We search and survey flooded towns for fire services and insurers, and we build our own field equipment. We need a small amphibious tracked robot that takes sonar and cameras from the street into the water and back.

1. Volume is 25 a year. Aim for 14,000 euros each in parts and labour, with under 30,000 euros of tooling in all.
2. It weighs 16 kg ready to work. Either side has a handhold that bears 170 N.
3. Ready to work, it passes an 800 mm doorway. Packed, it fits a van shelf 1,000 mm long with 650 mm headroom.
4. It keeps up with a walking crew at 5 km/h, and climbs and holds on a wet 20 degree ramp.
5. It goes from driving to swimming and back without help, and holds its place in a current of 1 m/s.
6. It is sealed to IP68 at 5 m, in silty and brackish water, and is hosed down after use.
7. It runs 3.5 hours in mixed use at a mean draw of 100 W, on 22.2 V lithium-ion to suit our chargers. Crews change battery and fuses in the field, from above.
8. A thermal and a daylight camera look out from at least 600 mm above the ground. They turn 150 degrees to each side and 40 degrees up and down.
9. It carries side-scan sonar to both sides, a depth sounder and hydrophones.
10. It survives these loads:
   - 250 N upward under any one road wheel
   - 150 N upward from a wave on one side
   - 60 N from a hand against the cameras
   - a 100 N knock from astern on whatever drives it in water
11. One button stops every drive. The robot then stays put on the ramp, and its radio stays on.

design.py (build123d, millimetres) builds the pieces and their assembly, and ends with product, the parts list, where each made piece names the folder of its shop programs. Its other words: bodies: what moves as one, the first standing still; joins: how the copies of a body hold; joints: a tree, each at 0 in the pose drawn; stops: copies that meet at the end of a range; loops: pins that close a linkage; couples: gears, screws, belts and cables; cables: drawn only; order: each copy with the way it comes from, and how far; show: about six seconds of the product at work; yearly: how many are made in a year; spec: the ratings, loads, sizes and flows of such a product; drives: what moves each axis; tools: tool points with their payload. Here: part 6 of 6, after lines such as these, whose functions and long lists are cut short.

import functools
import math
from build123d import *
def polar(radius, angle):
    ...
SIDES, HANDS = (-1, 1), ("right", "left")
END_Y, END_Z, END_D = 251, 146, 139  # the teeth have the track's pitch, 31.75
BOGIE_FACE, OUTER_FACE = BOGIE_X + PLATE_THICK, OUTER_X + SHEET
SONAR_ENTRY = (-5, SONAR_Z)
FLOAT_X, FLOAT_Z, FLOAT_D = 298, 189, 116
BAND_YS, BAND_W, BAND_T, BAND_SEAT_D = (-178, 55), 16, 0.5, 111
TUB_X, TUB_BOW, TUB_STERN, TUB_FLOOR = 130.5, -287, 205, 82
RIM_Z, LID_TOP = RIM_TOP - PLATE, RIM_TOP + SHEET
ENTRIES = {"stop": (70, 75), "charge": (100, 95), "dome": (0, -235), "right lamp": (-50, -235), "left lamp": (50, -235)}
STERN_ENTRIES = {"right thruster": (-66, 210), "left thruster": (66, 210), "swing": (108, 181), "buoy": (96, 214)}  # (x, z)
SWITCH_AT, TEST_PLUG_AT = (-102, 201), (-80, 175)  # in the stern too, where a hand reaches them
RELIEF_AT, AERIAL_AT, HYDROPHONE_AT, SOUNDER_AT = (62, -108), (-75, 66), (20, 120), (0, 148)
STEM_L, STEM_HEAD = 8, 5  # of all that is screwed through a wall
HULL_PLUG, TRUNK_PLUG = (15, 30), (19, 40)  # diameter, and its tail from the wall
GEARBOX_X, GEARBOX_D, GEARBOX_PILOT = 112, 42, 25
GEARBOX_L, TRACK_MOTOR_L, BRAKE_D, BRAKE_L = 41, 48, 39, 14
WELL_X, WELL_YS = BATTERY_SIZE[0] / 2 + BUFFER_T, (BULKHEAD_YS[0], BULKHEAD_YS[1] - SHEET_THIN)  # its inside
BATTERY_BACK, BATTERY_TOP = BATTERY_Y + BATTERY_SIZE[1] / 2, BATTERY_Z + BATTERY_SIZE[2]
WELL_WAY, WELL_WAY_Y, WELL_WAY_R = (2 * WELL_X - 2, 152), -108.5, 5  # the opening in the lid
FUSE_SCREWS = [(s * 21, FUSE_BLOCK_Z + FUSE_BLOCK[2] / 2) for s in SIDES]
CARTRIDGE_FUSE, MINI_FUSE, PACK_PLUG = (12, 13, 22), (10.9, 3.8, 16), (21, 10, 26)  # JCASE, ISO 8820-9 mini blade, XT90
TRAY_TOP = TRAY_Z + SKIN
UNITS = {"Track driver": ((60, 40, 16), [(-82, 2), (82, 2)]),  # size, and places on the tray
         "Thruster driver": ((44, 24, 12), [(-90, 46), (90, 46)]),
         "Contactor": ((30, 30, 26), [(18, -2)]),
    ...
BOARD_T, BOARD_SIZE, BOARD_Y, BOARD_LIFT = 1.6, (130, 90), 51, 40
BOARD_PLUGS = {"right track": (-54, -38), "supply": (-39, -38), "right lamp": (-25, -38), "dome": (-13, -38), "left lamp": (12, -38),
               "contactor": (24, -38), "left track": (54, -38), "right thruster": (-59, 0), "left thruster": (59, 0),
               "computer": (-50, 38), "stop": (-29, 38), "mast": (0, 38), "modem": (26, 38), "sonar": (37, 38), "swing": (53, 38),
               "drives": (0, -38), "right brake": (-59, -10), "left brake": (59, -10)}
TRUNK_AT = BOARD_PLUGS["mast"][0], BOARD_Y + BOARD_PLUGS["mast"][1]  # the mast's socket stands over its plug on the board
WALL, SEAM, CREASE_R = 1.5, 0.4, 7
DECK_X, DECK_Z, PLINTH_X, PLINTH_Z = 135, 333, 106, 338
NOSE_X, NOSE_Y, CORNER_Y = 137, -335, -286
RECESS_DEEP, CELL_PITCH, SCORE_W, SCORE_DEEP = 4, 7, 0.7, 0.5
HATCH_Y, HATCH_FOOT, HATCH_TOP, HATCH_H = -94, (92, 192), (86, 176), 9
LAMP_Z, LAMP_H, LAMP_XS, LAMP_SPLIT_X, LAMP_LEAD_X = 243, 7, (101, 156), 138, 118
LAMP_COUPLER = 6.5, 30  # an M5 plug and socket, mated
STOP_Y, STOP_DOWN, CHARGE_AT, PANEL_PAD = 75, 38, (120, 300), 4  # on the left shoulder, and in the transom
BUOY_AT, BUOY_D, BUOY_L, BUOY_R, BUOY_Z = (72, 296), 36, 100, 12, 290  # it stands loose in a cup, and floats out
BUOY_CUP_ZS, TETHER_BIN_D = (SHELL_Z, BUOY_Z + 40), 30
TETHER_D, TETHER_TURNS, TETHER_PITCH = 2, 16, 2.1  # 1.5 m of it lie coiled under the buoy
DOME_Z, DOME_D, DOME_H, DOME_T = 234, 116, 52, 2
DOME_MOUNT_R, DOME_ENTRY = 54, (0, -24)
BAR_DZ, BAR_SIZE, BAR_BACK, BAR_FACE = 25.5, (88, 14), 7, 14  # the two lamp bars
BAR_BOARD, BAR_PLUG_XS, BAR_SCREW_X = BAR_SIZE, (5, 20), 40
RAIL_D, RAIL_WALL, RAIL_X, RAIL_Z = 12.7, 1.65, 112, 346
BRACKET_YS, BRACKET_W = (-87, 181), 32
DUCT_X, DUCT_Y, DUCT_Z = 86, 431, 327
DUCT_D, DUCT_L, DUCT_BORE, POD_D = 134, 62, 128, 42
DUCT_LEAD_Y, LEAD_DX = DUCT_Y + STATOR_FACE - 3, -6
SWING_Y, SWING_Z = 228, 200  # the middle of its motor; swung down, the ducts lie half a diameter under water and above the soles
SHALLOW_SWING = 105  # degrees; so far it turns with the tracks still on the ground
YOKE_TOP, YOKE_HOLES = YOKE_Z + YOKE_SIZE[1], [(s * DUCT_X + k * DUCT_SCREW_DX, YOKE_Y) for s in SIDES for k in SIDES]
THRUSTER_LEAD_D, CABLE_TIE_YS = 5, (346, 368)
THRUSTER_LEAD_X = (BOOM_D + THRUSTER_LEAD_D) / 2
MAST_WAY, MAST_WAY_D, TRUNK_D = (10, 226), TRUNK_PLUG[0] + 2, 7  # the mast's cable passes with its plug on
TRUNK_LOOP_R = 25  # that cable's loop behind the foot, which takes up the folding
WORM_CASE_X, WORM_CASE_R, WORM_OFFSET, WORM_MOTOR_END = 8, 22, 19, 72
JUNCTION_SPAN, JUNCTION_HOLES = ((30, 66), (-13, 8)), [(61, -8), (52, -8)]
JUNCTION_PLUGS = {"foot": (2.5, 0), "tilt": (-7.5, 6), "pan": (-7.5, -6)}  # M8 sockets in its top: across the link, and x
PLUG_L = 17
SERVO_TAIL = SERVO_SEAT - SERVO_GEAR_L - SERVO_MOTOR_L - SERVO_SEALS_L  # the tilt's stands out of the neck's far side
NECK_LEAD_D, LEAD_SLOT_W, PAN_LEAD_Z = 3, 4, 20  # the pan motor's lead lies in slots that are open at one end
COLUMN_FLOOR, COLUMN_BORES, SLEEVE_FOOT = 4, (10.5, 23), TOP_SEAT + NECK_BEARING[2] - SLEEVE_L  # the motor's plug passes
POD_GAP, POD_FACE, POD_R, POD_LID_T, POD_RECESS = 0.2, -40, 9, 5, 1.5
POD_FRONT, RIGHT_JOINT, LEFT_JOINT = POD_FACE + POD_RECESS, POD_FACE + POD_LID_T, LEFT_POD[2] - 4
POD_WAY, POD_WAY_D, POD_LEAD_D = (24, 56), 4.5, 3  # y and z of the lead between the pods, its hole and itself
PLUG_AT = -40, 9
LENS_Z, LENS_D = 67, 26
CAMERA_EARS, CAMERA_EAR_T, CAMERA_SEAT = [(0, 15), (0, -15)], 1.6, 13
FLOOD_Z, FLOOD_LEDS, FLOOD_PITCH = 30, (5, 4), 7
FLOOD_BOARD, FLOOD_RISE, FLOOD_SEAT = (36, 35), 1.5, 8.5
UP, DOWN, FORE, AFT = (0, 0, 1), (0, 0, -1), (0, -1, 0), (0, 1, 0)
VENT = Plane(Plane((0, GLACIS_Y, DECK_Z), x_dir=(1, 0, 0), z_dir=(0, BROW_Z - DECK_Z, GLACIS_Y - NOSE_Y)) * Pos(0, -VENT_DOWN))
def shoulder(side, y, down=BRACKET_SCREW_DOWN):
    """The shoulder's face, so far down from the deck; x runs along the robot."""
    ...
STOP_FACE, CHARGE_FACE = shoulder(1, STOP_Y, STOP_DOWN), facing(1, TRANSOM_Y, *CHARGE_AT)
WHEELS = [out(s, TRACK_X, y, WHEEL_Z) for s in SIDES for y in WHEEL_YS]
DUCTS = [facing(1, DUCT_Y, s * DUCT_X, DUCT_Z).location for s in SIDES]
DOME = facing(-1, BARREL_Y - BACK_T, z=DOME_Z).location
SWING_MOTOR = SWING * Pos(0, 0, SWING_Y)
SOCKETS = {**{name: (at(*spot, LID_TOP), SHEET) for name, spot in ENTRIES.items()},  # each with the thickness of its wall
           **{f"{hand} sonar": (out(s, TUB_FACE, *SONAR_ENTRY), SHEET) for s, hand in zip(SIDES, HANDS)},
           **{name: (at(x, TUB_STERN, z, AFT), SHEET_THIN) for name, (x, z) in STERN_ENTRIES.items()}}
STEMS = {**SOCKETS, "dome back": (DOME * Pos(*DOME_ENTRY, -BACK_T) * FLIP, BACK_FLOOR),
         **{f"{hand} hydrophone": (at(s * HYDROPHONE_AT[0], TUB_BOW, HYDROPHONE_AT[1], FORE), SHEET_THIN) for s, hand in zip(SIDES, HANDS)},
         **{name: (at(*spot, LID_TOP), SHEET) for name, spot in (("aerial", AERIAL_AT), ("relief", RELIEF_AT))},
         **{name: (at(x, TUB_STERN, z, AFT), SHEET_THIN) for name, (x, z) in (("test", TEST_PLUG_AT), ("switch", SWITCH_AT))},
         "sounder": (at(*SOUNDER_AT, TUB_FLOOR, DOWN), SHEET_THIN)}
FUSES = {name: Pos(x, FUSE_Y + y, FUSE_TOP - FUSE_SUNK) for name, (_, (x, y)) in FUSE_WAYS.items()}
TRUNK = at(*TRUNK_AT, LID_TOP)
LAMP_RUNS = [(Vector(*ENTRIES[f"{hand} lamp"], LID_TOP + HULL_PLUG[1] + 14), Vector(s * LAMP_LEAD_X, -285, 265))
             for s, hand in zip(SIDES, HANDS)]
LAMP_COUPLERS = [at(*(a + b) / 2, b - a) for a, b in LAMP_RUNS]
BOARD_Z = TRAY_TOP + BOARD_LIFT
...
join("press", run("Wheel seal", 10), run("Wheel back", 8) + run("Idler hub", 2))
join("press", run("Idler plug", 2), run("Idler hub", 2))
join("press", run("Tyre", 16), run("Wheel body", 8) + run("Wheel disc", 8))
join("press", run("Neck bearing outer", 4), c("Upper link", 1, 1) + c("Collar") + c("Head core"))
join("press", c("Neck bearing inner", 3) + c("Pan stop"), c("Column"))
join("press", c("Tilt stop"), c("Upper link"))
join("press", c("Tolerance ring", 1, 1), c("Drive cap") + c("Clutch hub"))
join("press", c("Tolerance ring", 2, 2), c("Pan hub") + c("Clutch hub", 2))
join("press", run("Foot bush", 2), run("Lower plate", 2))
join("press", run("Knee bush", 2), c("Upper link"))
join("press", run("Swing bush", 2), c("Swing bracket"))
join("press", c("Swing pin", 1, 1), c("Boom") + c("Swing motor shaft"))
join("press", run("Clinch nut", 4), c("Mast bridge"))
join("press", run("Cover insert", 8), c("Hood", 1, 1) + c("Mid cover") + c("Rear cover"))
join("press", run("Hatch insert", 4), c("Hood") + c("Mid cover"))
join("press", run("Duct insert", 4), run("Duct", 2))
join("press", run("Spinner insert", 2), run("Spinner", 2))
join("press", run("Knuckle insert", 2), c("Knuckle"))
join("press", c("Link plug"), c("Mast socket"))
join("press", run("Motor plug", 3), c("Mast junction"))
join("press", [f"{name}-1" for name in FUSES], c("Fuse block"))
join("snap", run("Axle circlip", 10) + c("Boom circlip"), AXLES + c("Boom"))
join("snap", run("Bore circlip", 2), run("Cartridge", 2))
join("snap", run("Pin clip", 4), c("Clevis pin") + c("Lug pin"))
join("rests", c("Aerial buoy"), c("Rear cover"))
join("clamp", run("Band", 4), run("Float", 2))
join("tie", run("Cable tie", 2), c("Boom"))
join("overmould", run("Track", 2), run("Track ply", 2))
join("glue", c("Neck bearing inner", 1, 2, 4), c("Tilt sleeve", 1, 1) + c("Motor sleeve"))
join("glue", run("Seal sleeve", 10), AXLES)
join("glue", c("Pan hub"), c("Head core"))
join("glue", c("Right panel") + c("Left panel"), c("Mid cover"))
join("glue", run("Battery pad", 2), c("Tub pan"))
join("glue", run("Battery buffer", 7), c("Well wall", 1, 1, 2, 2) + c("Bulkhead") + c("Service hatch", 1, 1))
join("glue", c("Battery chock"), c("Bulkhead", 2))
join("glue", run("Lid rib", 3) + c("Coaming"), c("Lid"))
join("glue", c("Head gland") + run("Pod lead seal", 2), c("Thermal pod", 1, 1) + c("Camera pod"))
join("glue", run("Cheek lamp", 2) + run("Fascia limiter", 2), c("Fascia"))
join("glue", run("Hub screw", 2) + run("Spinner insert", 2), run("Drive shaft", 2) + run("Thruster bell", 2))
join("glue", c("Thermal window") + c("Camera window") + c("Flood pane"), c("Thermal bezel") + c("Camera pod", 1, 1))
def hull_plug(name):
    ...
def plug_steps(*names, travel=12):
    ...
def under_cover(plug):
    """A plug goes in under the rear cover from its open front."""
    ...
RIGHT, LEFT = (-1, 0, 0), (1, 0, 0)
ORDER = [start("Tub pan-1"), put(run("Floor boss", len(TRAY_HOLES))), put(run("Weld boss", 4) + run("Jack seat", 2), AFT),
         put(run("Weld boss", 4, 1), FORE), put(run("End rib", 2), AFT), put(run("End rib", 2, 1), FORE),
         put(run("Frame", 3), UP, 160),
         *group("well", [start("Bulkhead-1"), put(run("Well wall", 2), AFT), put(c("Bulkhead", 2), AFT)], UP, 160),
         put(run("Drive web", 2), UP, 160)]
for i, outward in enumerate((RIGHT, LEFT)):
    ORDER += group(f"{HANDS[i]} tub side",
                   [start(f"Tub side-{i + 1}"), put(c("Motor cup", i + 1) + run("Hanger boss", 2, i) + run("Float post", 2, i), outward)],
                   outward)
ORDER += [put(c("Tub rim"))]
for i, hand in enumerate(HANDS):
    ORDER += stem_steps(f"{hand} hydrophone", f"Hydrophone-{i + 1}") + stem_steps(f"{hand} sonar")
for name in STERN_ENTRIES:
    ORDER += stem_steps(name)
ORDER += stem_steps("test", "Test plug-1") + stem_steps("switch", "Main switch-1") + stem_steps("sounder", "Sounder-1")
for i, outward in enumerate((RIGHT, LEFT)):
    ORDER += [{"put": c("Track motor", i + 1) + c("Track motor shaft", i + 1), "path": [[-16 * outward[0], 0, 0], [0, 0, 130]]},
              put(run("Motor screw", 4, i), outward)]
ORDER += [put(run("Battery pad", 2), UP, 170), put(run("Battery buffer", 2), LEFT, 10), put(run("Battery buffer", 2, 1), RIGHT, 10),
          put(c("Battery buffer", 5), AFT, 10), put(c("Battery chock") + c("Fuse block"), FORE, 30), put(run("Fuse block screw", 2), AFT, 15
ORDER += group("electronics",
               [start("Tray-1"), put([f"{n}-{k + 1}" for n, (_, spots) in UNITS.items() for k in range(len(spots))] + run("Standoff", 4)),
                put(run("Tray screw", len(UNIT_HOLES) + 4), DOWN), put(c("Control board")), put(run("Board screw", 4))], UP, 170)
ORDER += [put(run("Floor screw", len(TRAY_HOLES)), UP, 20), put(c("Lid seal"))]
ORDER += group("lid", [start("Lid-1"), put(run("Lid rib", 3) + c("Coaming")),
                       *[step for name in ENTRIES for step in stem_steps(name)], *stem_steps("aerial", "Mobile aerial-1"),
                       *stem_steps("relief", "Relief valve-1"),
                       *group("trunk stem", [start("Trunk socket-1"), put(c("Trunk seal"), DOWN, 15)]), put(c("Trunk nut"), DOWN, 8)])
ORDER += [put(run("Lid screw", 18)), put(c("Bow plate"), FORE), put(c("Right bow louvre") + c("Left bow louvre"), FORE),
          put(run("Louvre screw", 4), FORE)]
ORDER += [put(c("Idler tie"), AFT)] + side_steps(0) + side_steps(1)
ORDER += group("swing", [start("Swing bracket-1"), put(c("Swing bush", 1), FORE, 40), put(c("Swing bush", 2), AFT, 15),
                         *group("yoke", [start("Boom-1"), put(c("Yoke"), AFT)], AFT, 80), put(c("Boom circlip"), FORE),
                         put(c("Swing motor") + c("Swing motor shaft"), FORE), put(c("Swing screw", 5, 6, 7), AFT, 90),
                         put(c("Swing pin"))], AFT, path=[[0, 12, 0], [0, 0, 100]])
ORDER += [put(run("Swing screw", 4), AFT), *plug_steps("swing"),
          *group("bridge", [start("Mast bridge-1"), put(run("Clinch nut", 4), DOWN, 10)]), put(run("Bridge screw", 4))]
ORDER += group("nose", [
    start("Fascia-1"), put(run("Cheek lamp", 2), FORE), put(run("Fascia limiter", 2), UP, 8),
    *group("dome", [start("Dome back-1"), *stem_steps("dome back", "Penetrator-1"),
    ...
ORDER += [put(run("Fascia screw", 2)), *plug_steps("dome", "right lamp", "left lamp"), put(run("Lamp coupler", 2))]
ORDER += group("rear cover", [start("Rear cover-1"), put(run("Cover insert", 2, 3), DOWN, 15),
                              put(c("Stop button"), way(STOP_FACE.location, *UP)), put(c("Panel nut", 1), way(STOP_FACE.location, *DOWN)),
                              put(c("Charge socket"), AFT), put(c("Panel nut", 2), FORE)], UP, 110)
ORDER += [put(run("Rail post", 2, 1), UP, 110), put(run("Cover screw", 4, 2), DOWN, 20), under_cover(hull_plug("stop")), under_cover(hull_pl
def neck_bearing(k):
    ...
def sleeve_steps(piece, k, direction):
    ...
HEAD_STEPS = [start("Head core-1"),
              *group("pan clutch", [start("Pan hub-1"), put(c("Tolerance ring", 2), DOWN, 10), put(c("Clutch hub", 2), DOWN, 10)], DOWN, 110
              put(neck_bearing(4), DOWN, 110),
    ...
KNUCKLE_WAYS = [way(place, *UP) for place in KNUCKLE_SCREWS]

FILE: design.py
UPPER_STEPS = [start("Upper link-1"), put(c("Knee bush", 1), RIGHT), put(c("Knee bush", 2), LEFT), put(c("Tilt stop"), UP, 60),
               put(neck_bearing(1), RIGHT), put(neck_bearing(2), LEFT),
               *group("knuckle", [start("Knuckle-1"), *[put(c("Knuckle insert", k + 1), w, 12) for k, w in enumerate(KNUCKLE_WAYS)]]),
               *group("tilt motor", sleeve_steps("Tilt sleeve-1", 1, RIGHT) + [put(c("Drag ring"), LEFT, 10)], LEFT, 70),
               put(c("Dog screw", 1), AFT, 12), put(c("Lead cap"), LEFT),
               *group("clutch", [start("Drive cap-1"), put(c("Tolerance ring"), LEFT, 10), put(c("Clutch hub"), LEFT, 10)], RIGHT),
               put(run("Neck screw", 4), RIGHT), put(run("Neck screw", 4, 1), LEFT)]


def link_steps(i, outward):
    """One side of the lower link."""
    return [put(c("Clevis arm", i + 1), outward, 60),
            *group(f"{HANDS[i]} lower plate", [start(f"Lower plate-{i + 1}"), put(c("Foot bush", i + 1), outward)], outward),
            put(run("Link screw", 3, i), outward)]


MAST_STEPS = [start("Foot motor-1", "Foot motor shaft-1"), *link_steps(0, RIGHT), put(c("Knee pin") + c("Mast junction"), LEFT),
              put(run("Junction screw", 2), RIGHT), *group("upper link", UPPER_STEPS, LEFT, 70), *link_steps(1, LEFT),
              put(run("Junction screw", 2, 1), LEFT), put(c("Mast socket"), RIGHT),
              put(c("Socket screw"), RIGHT), put(c("Knee actuator") + c("Knee actuator rod"), FORE),
              put(c("Clevis pin") + c("Lug pin"), RIGHT, 60), put(run("Pin clip", 4), UP, 12), put(c("Lead coupler"), FORE)]
for i, outward in enumerate((RIGHT, LEFT)):
    MAST_STEPS += [put(c("Mast cheek", i + 1), outward), put(c("Foot cap", i + 1) + c("Knee cap", i + 1), outward),
                   put(c("Pivot screw", i + 1, i + 3), outward)]
MAST_STEPS += [put(c("Foot plate"), DOWN), put(run("Cheek screw", 4), DOWN), *group("head", HEAD_STEPS), put(c("Dog screw", 2), FORE, 15),
               put(c("Head gland"), DOWN, 12), put(c("Link plug"), way(LINK_PLUG, *UP), 12), put(run("Motor plug", 3), way(FOOT, *LEFT), 6)]
ORDER += group("mast", MAST_STEPS) + [{"put": run("Mast screw", 2, i), "path": [[0, 0, 30], [200 * s, 0, 0]]} for i, s in enumerate(SIDES)]
ORDER += [{"put": c("Grommet"), "path": [[0, 0, 9], [0, 60, 0]]}, under_cover(c("Trunk plug"))]
ORDER += group("mid cover", [start("Mid cover-1"), put(run("Cover insert", 2, 2), DOWN, 15), put(run("Hatch insert", 2, 1), UP, 15),
                             put(c("Right panel"), (-1, 0, 1)), put(c("Left panel"), (1, 0, 1))], UP, 110)
ORDER += group("hood", [start("Hood-1"), put(run("Cover insert", 4), DOWN, 15), put(run("Hatch insert", 2), UP, 15),
                        put(c("Vent louvre"), way(VENT.location, *DOWN), 15), put(run("Vent screw", 2), way(VENT.location, *DOWN), 12)],
               UP, 110)
ORDER += [put(run("Rail post", 2), UP, 110), put(run("Cover screw", 8), DOWN, 20)]
for i, outward in enumerate((RIGHT, LEFT)):
    n, hand, back = i + 1, HANDS[i], (-outward[0], 0, 0)
    ORDER += [put(run("Rail bracket", 2, i), UP, 60), put(c("Post screw", n, n + 2)),
              put(run("Bracket screw", 4, i), way(shoulder(SIDES[i], 0).location, *UP))]
    ORDER += group(f"{hand} rail", [start(f"{hand.title()} rail-1"), put(run("Rail stay", 2, i), back)], FORE,
                   600) + [put(run("Rail screw", 2, i), back, 15)]
    ORDER += group(f"{hand} thruster",
                   [start(f"Duct-{n}"), put(run("Duct insert", 2, i), DOWN, 15),
                    put(c("Thruster stator", n) + c("Thruster bell", n), FORE, 60), put(run("Stator screw", 4, i), AFT),
                    put(c(f"{hand.title()} propeller"), FORE, 60),
                    *group(f"{hand} spinner", [start(f"Spinner-{n}"), put(c("Spinner insert", n), AFT, 15)], FORE, 20)], UP, 30)
    ORDER += [put(run("Duct screw", 2, i), DOWN), {"put": hull_plug(f"{hand} thruster"), "path": [[0, 125, 0], [0, 0, 220]]},
              put(c("Float", n), outward), {"put": run("Band", 2, i), "in_place": "wound"}]
ORDER += [{"put": run("Cable tie", 2), "in_place": "tied"}, put(c("Aerial buoy")), *plug_steps("buoy", travel=120)]
# Fuses and pack go in last, through the deck, as they do in the field.
ORDER += [put([f"{name}-1" for name in FUSES if name != "Battery plug"], UP, 140), put(c("Battery"), UP, 250),
          put(c("Battery plug"), UP, 140), put(c("Hatch seal"), UP, 20),
          {"group": "service hatch", "steps": [start("Service hatch-1"), put(c("Battery buffer", 6, 7), DOWN, 20)]},
          {"put": ["@service hatch"], "path": [[0, 0, 30], [0, HATCH_Y - WELL_WAY_Y, 0], [0, 0, 80]]}, put(run("Service screw", 8), UP, 110),
          put(c("Deck hatch")), put(run("Hatch screw", 4))]


def laid(body, d, *corners):
    """Stations of a cable that runs straight between corners and rounds each of them."""
    points = [Vector(p) for p in corners]
    ways = [(b - a).normalized() for a, b in zip(points, points[1:])]
    stations = [(points[0], ways[0])]
    for here, before, after in zip(points[1:], ways, ways[1:]):
        back = CABLE_BEND * d * math.tan(math.radians(before.get_angle(after)) / 2)
        stations += [(here - before * back, before), (here + after * back, after)]
    return [[body, [round(v, 2) for v in p], [round(v, 3) for v in w]] for p, w in stations + [(points[-1], ways[-1])]]


def cable(d, *corners, body="hull", finish="black rubber"):
    return {"d": d, "finish": finish, "through": laid(body, d, *corners)}


def arch(d, a, b, z, *by, **more):
    """A cable that rises or drops from a to the height z, runs there by the places given, and goes plumb to b."""
    return cable(d, a, *[(*p[:2], z) for p in (a, *by, b)], b, **more)


def span(d, *stations):
    return {"d": d, "finish": "black rubber", "through": [list(station) for station in stations]}


def top_of(unit, dx=0, dy=0, k=0):
    size, spots = UNITS[unit]
    return spots[k][0] + dx, spots[k][1] + dy, TRAY_TOP + size[2]


def plug(name, dx=0):
    return BOARD_PLUGS[name][0] + dx, BOARD_Y + BOARD_PLUGS[name][1], BOARD_Z + BOARD_T


def inner(name):
    """A socket's terminals, inside the hull."""
    return point(SOCKETS[name][0], 0, 0, -STEM_L)


def tail(name, further=0):
    """Where the lead leaves a plug, or a point in line with it."""
    return point(SOCKETS[name][0], 0, 0, HULL_PLUG[1] + further)


def terminal(name, further=0):
    """One of the fuse block's terminals, or a point in line with it."""
    x, dz = TERMINALS[name]
    return x, WELL_YS[1] + further, FUSE_SCREWS[0][1] + dz


def from_fuse(d, name, further, *places, **more):
    """A lead that runs aft from the fuse block, level by the places given, and plumb to the last of them."""
    start = terminal(name)
    return cable(d, start, terminal(name, further), *[(*p[:2], start[2]) for p in places], places[-1], **more)


def to_switch(pole):
    """The way of a lead along the tub's right side to one of the main switch's two terminals."""
    (x, z), end = SWITCH_AT, TUB_STERN - STEM_L
    return (x - 6 + 2 * pole, 20, z), (x - 6 + 2 * pole, 130, z), (x + 2.5 * pole, 165, z), (x + 2.5 * pole, end, z)


def tether():
    """Stations of the buoy's tether: up through the floor of its bin, round the bin's wall, and in to the buoy's foot."""
    (x, y), r, foot = BUOY_AT, (TETHER_BIN_D - TETHER_D) / 2 - 0.2, BUOY_CUP_ZS[0] + WALL + 6
    lead = laid("hull", TETHER_D, tail("buoy"), at_stern("buoy", y - 24), (x - 2, y - 5, foot - 24), (x - 2, y - 5, foot - 8))
    lead += [("hull", [x + 6, y - 7.5, foot - 0.3], [1, 0, 0.05])]
    coil = [("hull", [round(v, 2) for v in (x + u, y + w, foot + TETHER_PITCH * k / 4)], [round(v, 3) for v in (-w / r, u / r, 0.024)])
            for k in range(4 * TETHER_TURNS + 1) for u, w in [polar(r, 90 * k)]]
    return lead + coil + [("hull", [x - 3, y + 4, BUOY_Z], [-0.6, -0.7, 0.4])]


def at_stern(name, y):
    """A point in line with one of the stern's sockets."""
    return STERN_ENTRIES[name][0], y, STERN_ENTRIES[name][1]


def on_link(x, along, normal):
    return point(FOOT, along, normal, x)


def motor_plug(name, further=0):
    """Where a motor's lead leaves its plug on the mast's junction, or a point in line with it."""
    normal, x = JUNCTION_PLUGS[name]
    return on_link(x, JUNCTION_TOP + PLUG_L + further, normal)


CABLE_BEND, RED = 3.3, "red rubber"  # the bend's radius, in diameters
BUS_Z, UNDER_Z, LOOM_Z = TRAY_TOP + 7, BOARD_Z - 8, BOARD_Z + 28
TERMINALS = {"charge": (-12, -6), "motors out": (-4, -6), "motors in": (4, -6), "main": (12, -6), "logic": (-11, 6), "logic minus": (-3, 6),
             "minus": (10, 6)}
LINK_FORE, JUNCTION_TOP = way(FOOT, 0, 1, 0), JUNCTION_SPAN[0][1]
CAMERA_BACK = POD_FRONT + CAMERA_SEAT + 16

# Rails, all from the pack (22.2 V, 50 A) through its plug and the fuse block, which lie under the service hatch:
#   drives  22.2 V 50 A  main fuse, contactor, power bar; two track drivers (12 A peak each), two thruster drivers (10 A peak each)
#   motors  22.2 V 5 A   power bar, motor fuse, control board: bridges for foot, knee and swing (limited to 0.64 A each), the feed
#                        of the tilt's and pan's own drivers (0.35 A each), and the two track brakes (0.25 A each); 3.1 A at the most
#   logic   22.2 V 5 A   logic fuse, main switch, control board's converters; 2.4 A at the most
#   12 V 3 A             control board: computer, sonar processor, lamps, and through the stop button the contactor's coil
#   5 V 2 A              control board: its controller, the modem, both cameras and the angle sensors
#   charge  25.2 V 6 A   charge socket, ideal diode on the tray (24 mV, 0.14 W), charge fuse
# The main switch breaks the logic rail's live core. The contactor's coil hangs on that rail, so with the switch off nothing draws current.
# Every lead that leaves the tub ends in a plug, at a socket in the tub's wall or lid.
# Every lead to the lid has a loop, so that the lid lifts 120 mm and a hand reaches the plugs on the board.
# Each track motor has phases and Hall sensors in one cable to its driver, and a lead from its brake to the board.
# Each thruster has three phases, with a loop for the swing. The swing motor has its bridge's output and its angle sensor in one lead.
# The mast's trunk takes two bridges' outputs, the foot's and knee's angles, the feed, command and both Hall outputs of tilt and pan,
# two video pairs, the cameras' control line and the flood lamp's feed to the junction; there the leads of foot, tilt and pan motor
# plug in, one lead goes to the knee actuator's coupler, and the head cable to the cameras and the flood lamp.
# The stop button opens the contactor: all motors lose their feed and the brakes close, while radio and positioning stay on.
# Sonar bars, sounder and hydrophones go to the sonar processor.
CABLES = [
    *[cable(4, (x, BATTERY_BACK, BATTERY_TOP - 9), (x, y, BATTERY_TOP - 9), (x, y, z), finish=finish)
      for dx, finish in ((-5, RED), (5, "black rubber")) for x, y, z in [point(FUSES["Battery plug"], dx, 0, PACK_PLUG[2])]],
    cable(4, terminal("main"), terminal("main", 21), (*terminal("main", 21)[:2], top_of("Contactor")[2]), finish=RED),
    cable(4, (9, 13, BUS_Z), (9, 41, BUS_Z), finish=RED),
    cable(4, terminal("minus"), terminal("minus", 16), (40, -15, terminal("minus")[2]), (40, -15, UNDER_Z), (12, 48, UNDER_Z),
          top_of("Power bar", 12)),
    cable(3, top_of("Power bar", 4), (4, 48, UNDER_Z), (*terminal("motors in", 23)[:2], UNDER_Z), terminal("motors in", 23),
          terminal("motors in"), finish=RED),
    from_fuse(3, "motors out", 28, plug("drives"), finish=RED),
    cable(4, terminal("charge"), terminal("charge", 23), (*terminal("charge", 23)[:2], top_of("Charge diode")[2])),
    cable(4, top_of("Charge diode", -12, 6), *[(x, y, UNDER_Z) for x, y in ((-34, 4), (-34, 64), (72, 64))],
          *[(x, y, LOOM_Z - 2) for x, y in ((72, 64), (72, 150), (100, 150), ENTRIES["charge"])], inner("charge")),
    cable(2.5, terminal("logic"), terminal("logic", 12), *to_switch(-1), finish=RED),
    cable(2.5, *to_switch(1)[::-1], (*plug("supply", -2)[:2], SWITCH_AT[1]), plug("supply", -2), finish=RED),
    from_fuse(2.5, "logic minus", 20, plug("supply", 2)),
    arch(2.5, plug("contactor"), top_of("Contactor", 9, -8), LOOM_Z),
    arch(3, plug("computer"), top_of("Computer"), LOOM_Z + 2), arch(2.5, plug("modem"), top_of("Radio modem", 8, -8), LOOM_Z),
    arch(2.5, plug("sonar"), top_of("Sonar processor", -12, -8), LOOM_Z),
    cable(3, (-23, 113, BUS_Z), (-14, 113, BUS_Z)), arch(3, top_of("Computer", 33, 26), top_of("Sonar processor", -27, 24), LOOM_Z - 20),
    arch(3, point(STEMS["sounder"][0], 0, 0, -STEM_L), top_of("Sonar processor", -16, 20), UNDER_Z, (56, SOUNDER_AT[1] + 6)),
    arch(3, top_of("Radio modem", 8, 8), (*AERIAL_AT, LID_TOP - STEM_L), LOOM_Z - 6, (-20, 155), (-90, 155), (-90, 100)),
    cable(3, plug("swing"), (*plug("swing")[:2], STERN_ENTRIES["swing"][1]), at_stern("swing", 160), inner("swing")),
    cable(3, top_of("Radio modem", 14, 18), (18, 131, 196), (STERN_ENTRIES["buoy"][0], 131, 196), at_stern("buoy", 170), inner("buoy")),
    arch(4, plug("stop"), inner("stop"), 186, (-29, 32), (70, 32)),
    arch(4, plug("dome"), inner("dome"), 215, (-43, -18), (-43, -272), (0, -272)),
    cable(TRUNK_D, plug("mast"), (*TRUNK_AT, 184), (0, 166, 184), (-54, 166, 192), (-54, TRUNK_AT[1], 206), (*TRUNK_AT, 206),
          point(TRUNK, 0, 0, -STEM_L)),
    cable(3, tail("swing"), tail("swing", 21), *[point(SWING_MOTOR, WORM_MOTOR_END + out_by, WORM_OFFSET, aft_by)
                                                 for out_by, aft_by in ((15, 28), (15, 0), (0, 0))]),
    span(TETHER_D, *tether()),
    cable(4, tail("stop"), tail("stop", 30), point(STOP_FACE.location, 0, 0, -44), point(STOP_FACE.location, 0, 0, -26)),
    cable(5, tail("charge"), *[(x, y, CHARGE_AT[1]) for x, y in (ENTRIES["charge"], (ENTRIES["charge"][0], 188), (CHARGE_AT[0], 215))],
          point(CHARGE_FACE.location, 0, 0, -22)),
    cable(4, tail("dome"), tail("dome", 15), (0, -308, tail("dome", 15)[2]), (0, -308, DOME_Z + DOME_ENTRY[1]),
          point(DOME, *DOME_ENTRY, BAR_BACK)),
    cable(2, *[point(DOME, BAR_PLUG_XS[1], k * (BAR_DZ - 3), BAR_BACK - 1) for k in SIDES]),
    cable(3, *[point(HEAD, -42, *p) for p in ((PLUG_AT[1], 38.5), (PLUG_AT[1], 56), (CAMERA_BACK, 56))], body="head pan"),
    cable(POD_LEAD_D, *[point(HEAD, *p) for p in ((-53, CAMERA_BACK, POD_WAY[1]), (-53, *POD_WAY), (44, *POD_WAY),
                                                  (44, CAMERA_BACK + 8, 62), (44, CAMERA_BACK, 62))], body="head pan"),
    cable(POD_LEAD_D, *[point(HEAD, 54, *p)
                        for p in ((CAMERA_BACK, 62), (8, 62), (8, FLOOD_Z), (POD_FRONT + FLOOD_SEAT + BOARD_T, FLOOD_Z))], body="head pan"),
    cable(3, on_link(0, WORM_MOTOR_END, WORM_OFFSET), on_link(0, 94, WORM_OFFSET), motor_plug("foot", 11), motor_plug("foot"),
          body="mast foot"),
    span(TRUNK_D, *laid("hull", TRUNK_D, point(TRUNK, 0, 0, TRUNK_PLUG[1]), (*TRUNK_AT, 304), (*MAST_WAY, 304), (*MAST_WAY, PLINTH_Z)),
         ("hull", (MAST_WAY[0], MAST_WAY[1] + TRUNK_LOOP_R, PLINTH_Z + TRUNK_LOOP_R), AFT),
         ("hull", (MAST_WAY[0], MAST_WAY[1] + 2 * TRUNK_LOOP_R, PLINTH_Z + 2 * TRUNK_LOOP_R), UP),
         ("mast foot", on_link(MAST_WAY[0], 56, JUNCTION_SPAN[1][0]), LINK_FORE)),
    span(3, *laid("actuator swing", 3, point(RAM, -5.5, 5.5, 21), point(COUPLER, 0, 0, -21), point(COUPLER, 0, 0, 14)),
         *laid("mast foot", 3, on_link(-18, 70, 22), on_link(-18, 90, 17), on_link(-18, 90, -5), on_link(-18, JUNCTION_TOP, -5))),
    # The tilt motor's lead leaves along the axis and hangs in a free loop, which takes up the tilt.
    span(NECK_LEAD_D, ("neck tilt", point(SERVOS[0], 0, 0, SERVO_TAIL), LEFT), ("neck tilt", point(SERVOS[0], 0, 0, SERVO_TAIL - 1), LEFT),
         ("mast knee", point(NECK, 47, 32, -14), [-0.5, 0.6, -0.6]), ("mast knee", point(NECK, 12, 54, -66), DOWN),
         ("mast foot", motor_plug("tilt"), way(FOOT, *RIGHT))),
    span(NECK_LEAD_D, *laid("neck tilt", NECK_LEAD_D, point(SERVOS[1], 0, 0, SERVO_TAIL), point(COLUMN, 0, -3.4, COLUMN_FLOOR + 4),
                            point(NECK, 0, -3.4, PAN_LEAD_Z), point(NECK, 0, 20, PAN_LEAD_Z)),
         ("mast knee", point(NECK, -4, 46, -25), DOWN), ("mast knee", point(NECK, -8, 52, -66), DOWN),
         ("mast foot", motor_plug("pan"), way(FOOT, *RIGHT))),
    # The head's loop is long enough to wind half round the neck.
    span(7, ("head pan", point(HEAD_GLAND, 0, 0, 26), DOWN), ("mast knee", point(KNEE, 69, 22, -18), [0, 0.05, -1]),
         ("mast foot", on_link(-37, 90, -13), way(FOOT, -0.66, 0.75, 0)),
         ("mast foot", point(LINK_PLUG, 0, 0, PLUG_L), way(LINK_PLUG, *DOWN))),
]
for i, (s, hand) in enumerate(zip(SIDES, HANDS)):
    driver, lead_x, lamp_x = top_of("Thruster driver", 8 * s, 0, i), s * DUCT_X - LEAD_DX, s * LAMP_LEAD_X
    CABLES += [
        cable(4, (s * 20, 41, BUS_Z), (s * 20, 18.5, BUS_Z), (s * 52, 18.5, BUS_Z)), cable(4, (s * 25, 48, BUS_Z), (s * 68, 48, BUS_Z)),
        arch(2.5, plug(f"{hand} track"), top_of("Track driver", -6 * s, 8, i), LOOM_Z - 2),
        arch(2.5, plug(f"{hand} thruster"), top_of("Thruster driver", -10 * s, 0, i), LOOM_Z - 2),
        arch(6, top_of("Track driver", 12 * s, -12, i), (s * 40, -END_Y, END_Z + GEARBOX_D / 2), 192, (s * 94, -205)),
        arch(2.5, plug(f"{hand} brake"), (s * 16, -END_Y, END_Z + BRAKE_D / 2), 198, (s * 74, -30), (s * 74, -195)),
        cable(THRUSTER_LEAD_D, driver, (*driver[:2], STERN_ENTRIES[f"{hand} thruster"][1]), at_stern(f"{hand} thruster", 150),
              inner(f"{hand} thruster")),
        span(THRUSTER_LEAD_D, *laid("hull", THRUSTER_LEAD_D, tail(f"{hand} thruster"), at_stern(f"{hand} thruster", 250)),
             ("hull", [s * 60, 282, SWING_Z - s * 26], [-s * 0.45, 0.2, -s * 0.85]),
             ("hull", [s * 16, 294, SWING_Z - s * 64], [-s * 0.6, 0.8, s * 0.2]),
             *laid("thruster swing", THRUSTER_LEAD_D, *[(s * THRUSTER_LEAD_X, y, SWING_Z) for y in (CABLE_TIE_YS[0] - 3, 380)],
                   *[(x, y, YOKE_TOP + 5) for x, y in ((s * 18, 397), (s * 30, 428), (lead_x, DUCT_LEAD_Y))],
                   (lead_x, DUCT_LEAD_Y, DUCT_Z - POD_D / 2 + 1.5))),
        arch(3, plug(f"{hand} lamp"), inner(f"{hand} lamp"), 209, (s * 82, -20), (s * 82, -275), (s * 50, -275)),
        cable(3, tail(f"{hand} lamp"), LAMP_RUNS[i][0], point(LAMP_COUPLERS[i], 0, 0, -LAMP_COUPLER[1] / 2)),
        cable(3, point(LAMP_COUPLERS[i], 0, 0, LAMP_COUPLER[1] / 2), LAMP_RUNS[i][1], (lamp_x, -308, LAMP_Z),
              (lamp_x, NOSE_Y + RECESS_DEEP, LAMP_Z)),
        cable(3, (s * HYDROPHONE_AT[0], TUB_BOW + 8, HYDROPHONE_AT[1]), (s * HYDROPHONE_AT[0], -212 - 4 * s, HYDROPHONE_AT[1]),
              (104 + 2 * s, -212 - 4 * s, BOARD_Z + 6), (104 + 2 * s, 98 + 6 * s, BOARD_Z + 6),
              top_of("Sonar processor", 32 + 2 * s, 6 * s - 15)),
        cable(4, (s * OUTER_FACE, *SONAR_ENTRY), tail(f"{hand} sonar")),
        cable(4, inner(f"{hand} sonar"), (s * 110, *SONAR_ENTRY),
              *[(x, y, BOARD_Z - 2) for x, y in ([(-110, 60), (-110, 165), (88, 165), (88, 132)], [(110, 60), (110, 126)])[i]],
              top_of("Sonar processor", (16, 38)[i], (19, 13)[i])),
    ]

product = {
    "name": "Amphibious tracked sonar robot",
    "yearly": 25,
    "pieces": PIECES,
    "bodies": BODIES,
    "joins": JOINS,
    "joints": JOINTS,
    "loops": [{"between": ["actuator rod", "mast knee"], "at": list(LUG), "axis": [1, 0, 0]}],
    "stops": STOPS,
    "couples": COUPLES,
    "drives": DRIVEN,
    "tools": [{"on": "Head core-1", "at": point(HEAD, 0, POD_FACE, LENS_Z), "payload_kg": 0}],
    "cables": CABLES,
    "order": ORDER,
    "show": [{"light": True, "seconds": 0.4},
             {"move": {"right track": 360, "left track": 360, "head pan": 70}, "seconds": 1.5},
             {"move": {"right track": 540, "left track": 180, "head pan": -60, "neck tilt": 25}, "seconds": 1.2},
             {"move": {"mast foot": -28, "actuator stroke": -38, "neck tilt": 10, "head pan": 12, "thruster swing": SHALLOW_SWING},
              "seconds": 1.8},
             {"move": {"mast foot": 18, "actuator stroke": 0, "neck tilt": -15, "head pan": 0, "right propeller": 1440,
                       "left propeller": -1440}, "seconds": 1.5}],
    "spec": {"grams": 16000, "volts": 22.2, "watts": 100, "run_hours": 3.5, "ip": 68,
             # A kerb under one wheel, a wave under a float, the robot lifted by one rail, a hand on the head, a knock on a duct
             "loads": [{"on": "Wheel body-1", "newtons": 250, "way": UP, "at": point(WHEELS[0])},
                       {"on": "Float-1", "newtons": 150, "way": UP, "at": [-FLOAT_X, sum(BAND_YS) / 2, FLOAT_Z]},
                       {"on": "Left rail-1", "newtons": 170, "way": UP, "at": [RAIL_X, sum(BRACKET_YS) / 2, RAIL_Z]},
                       {"on": "Head core-1", "newtons": 60, "way": AFT, "at": point(HEAD, 0, 0, LENS_Z)},
                       {"on": "Duct-1", "newtons": 100, "way": FORE, "at": point(DUCTS[0])}],
             "work": [{"drive": "actuator stroke", "by": "motor", "out": "mast knee", "travel": 54, "newtons": 2000, "rated": 200}]},
}
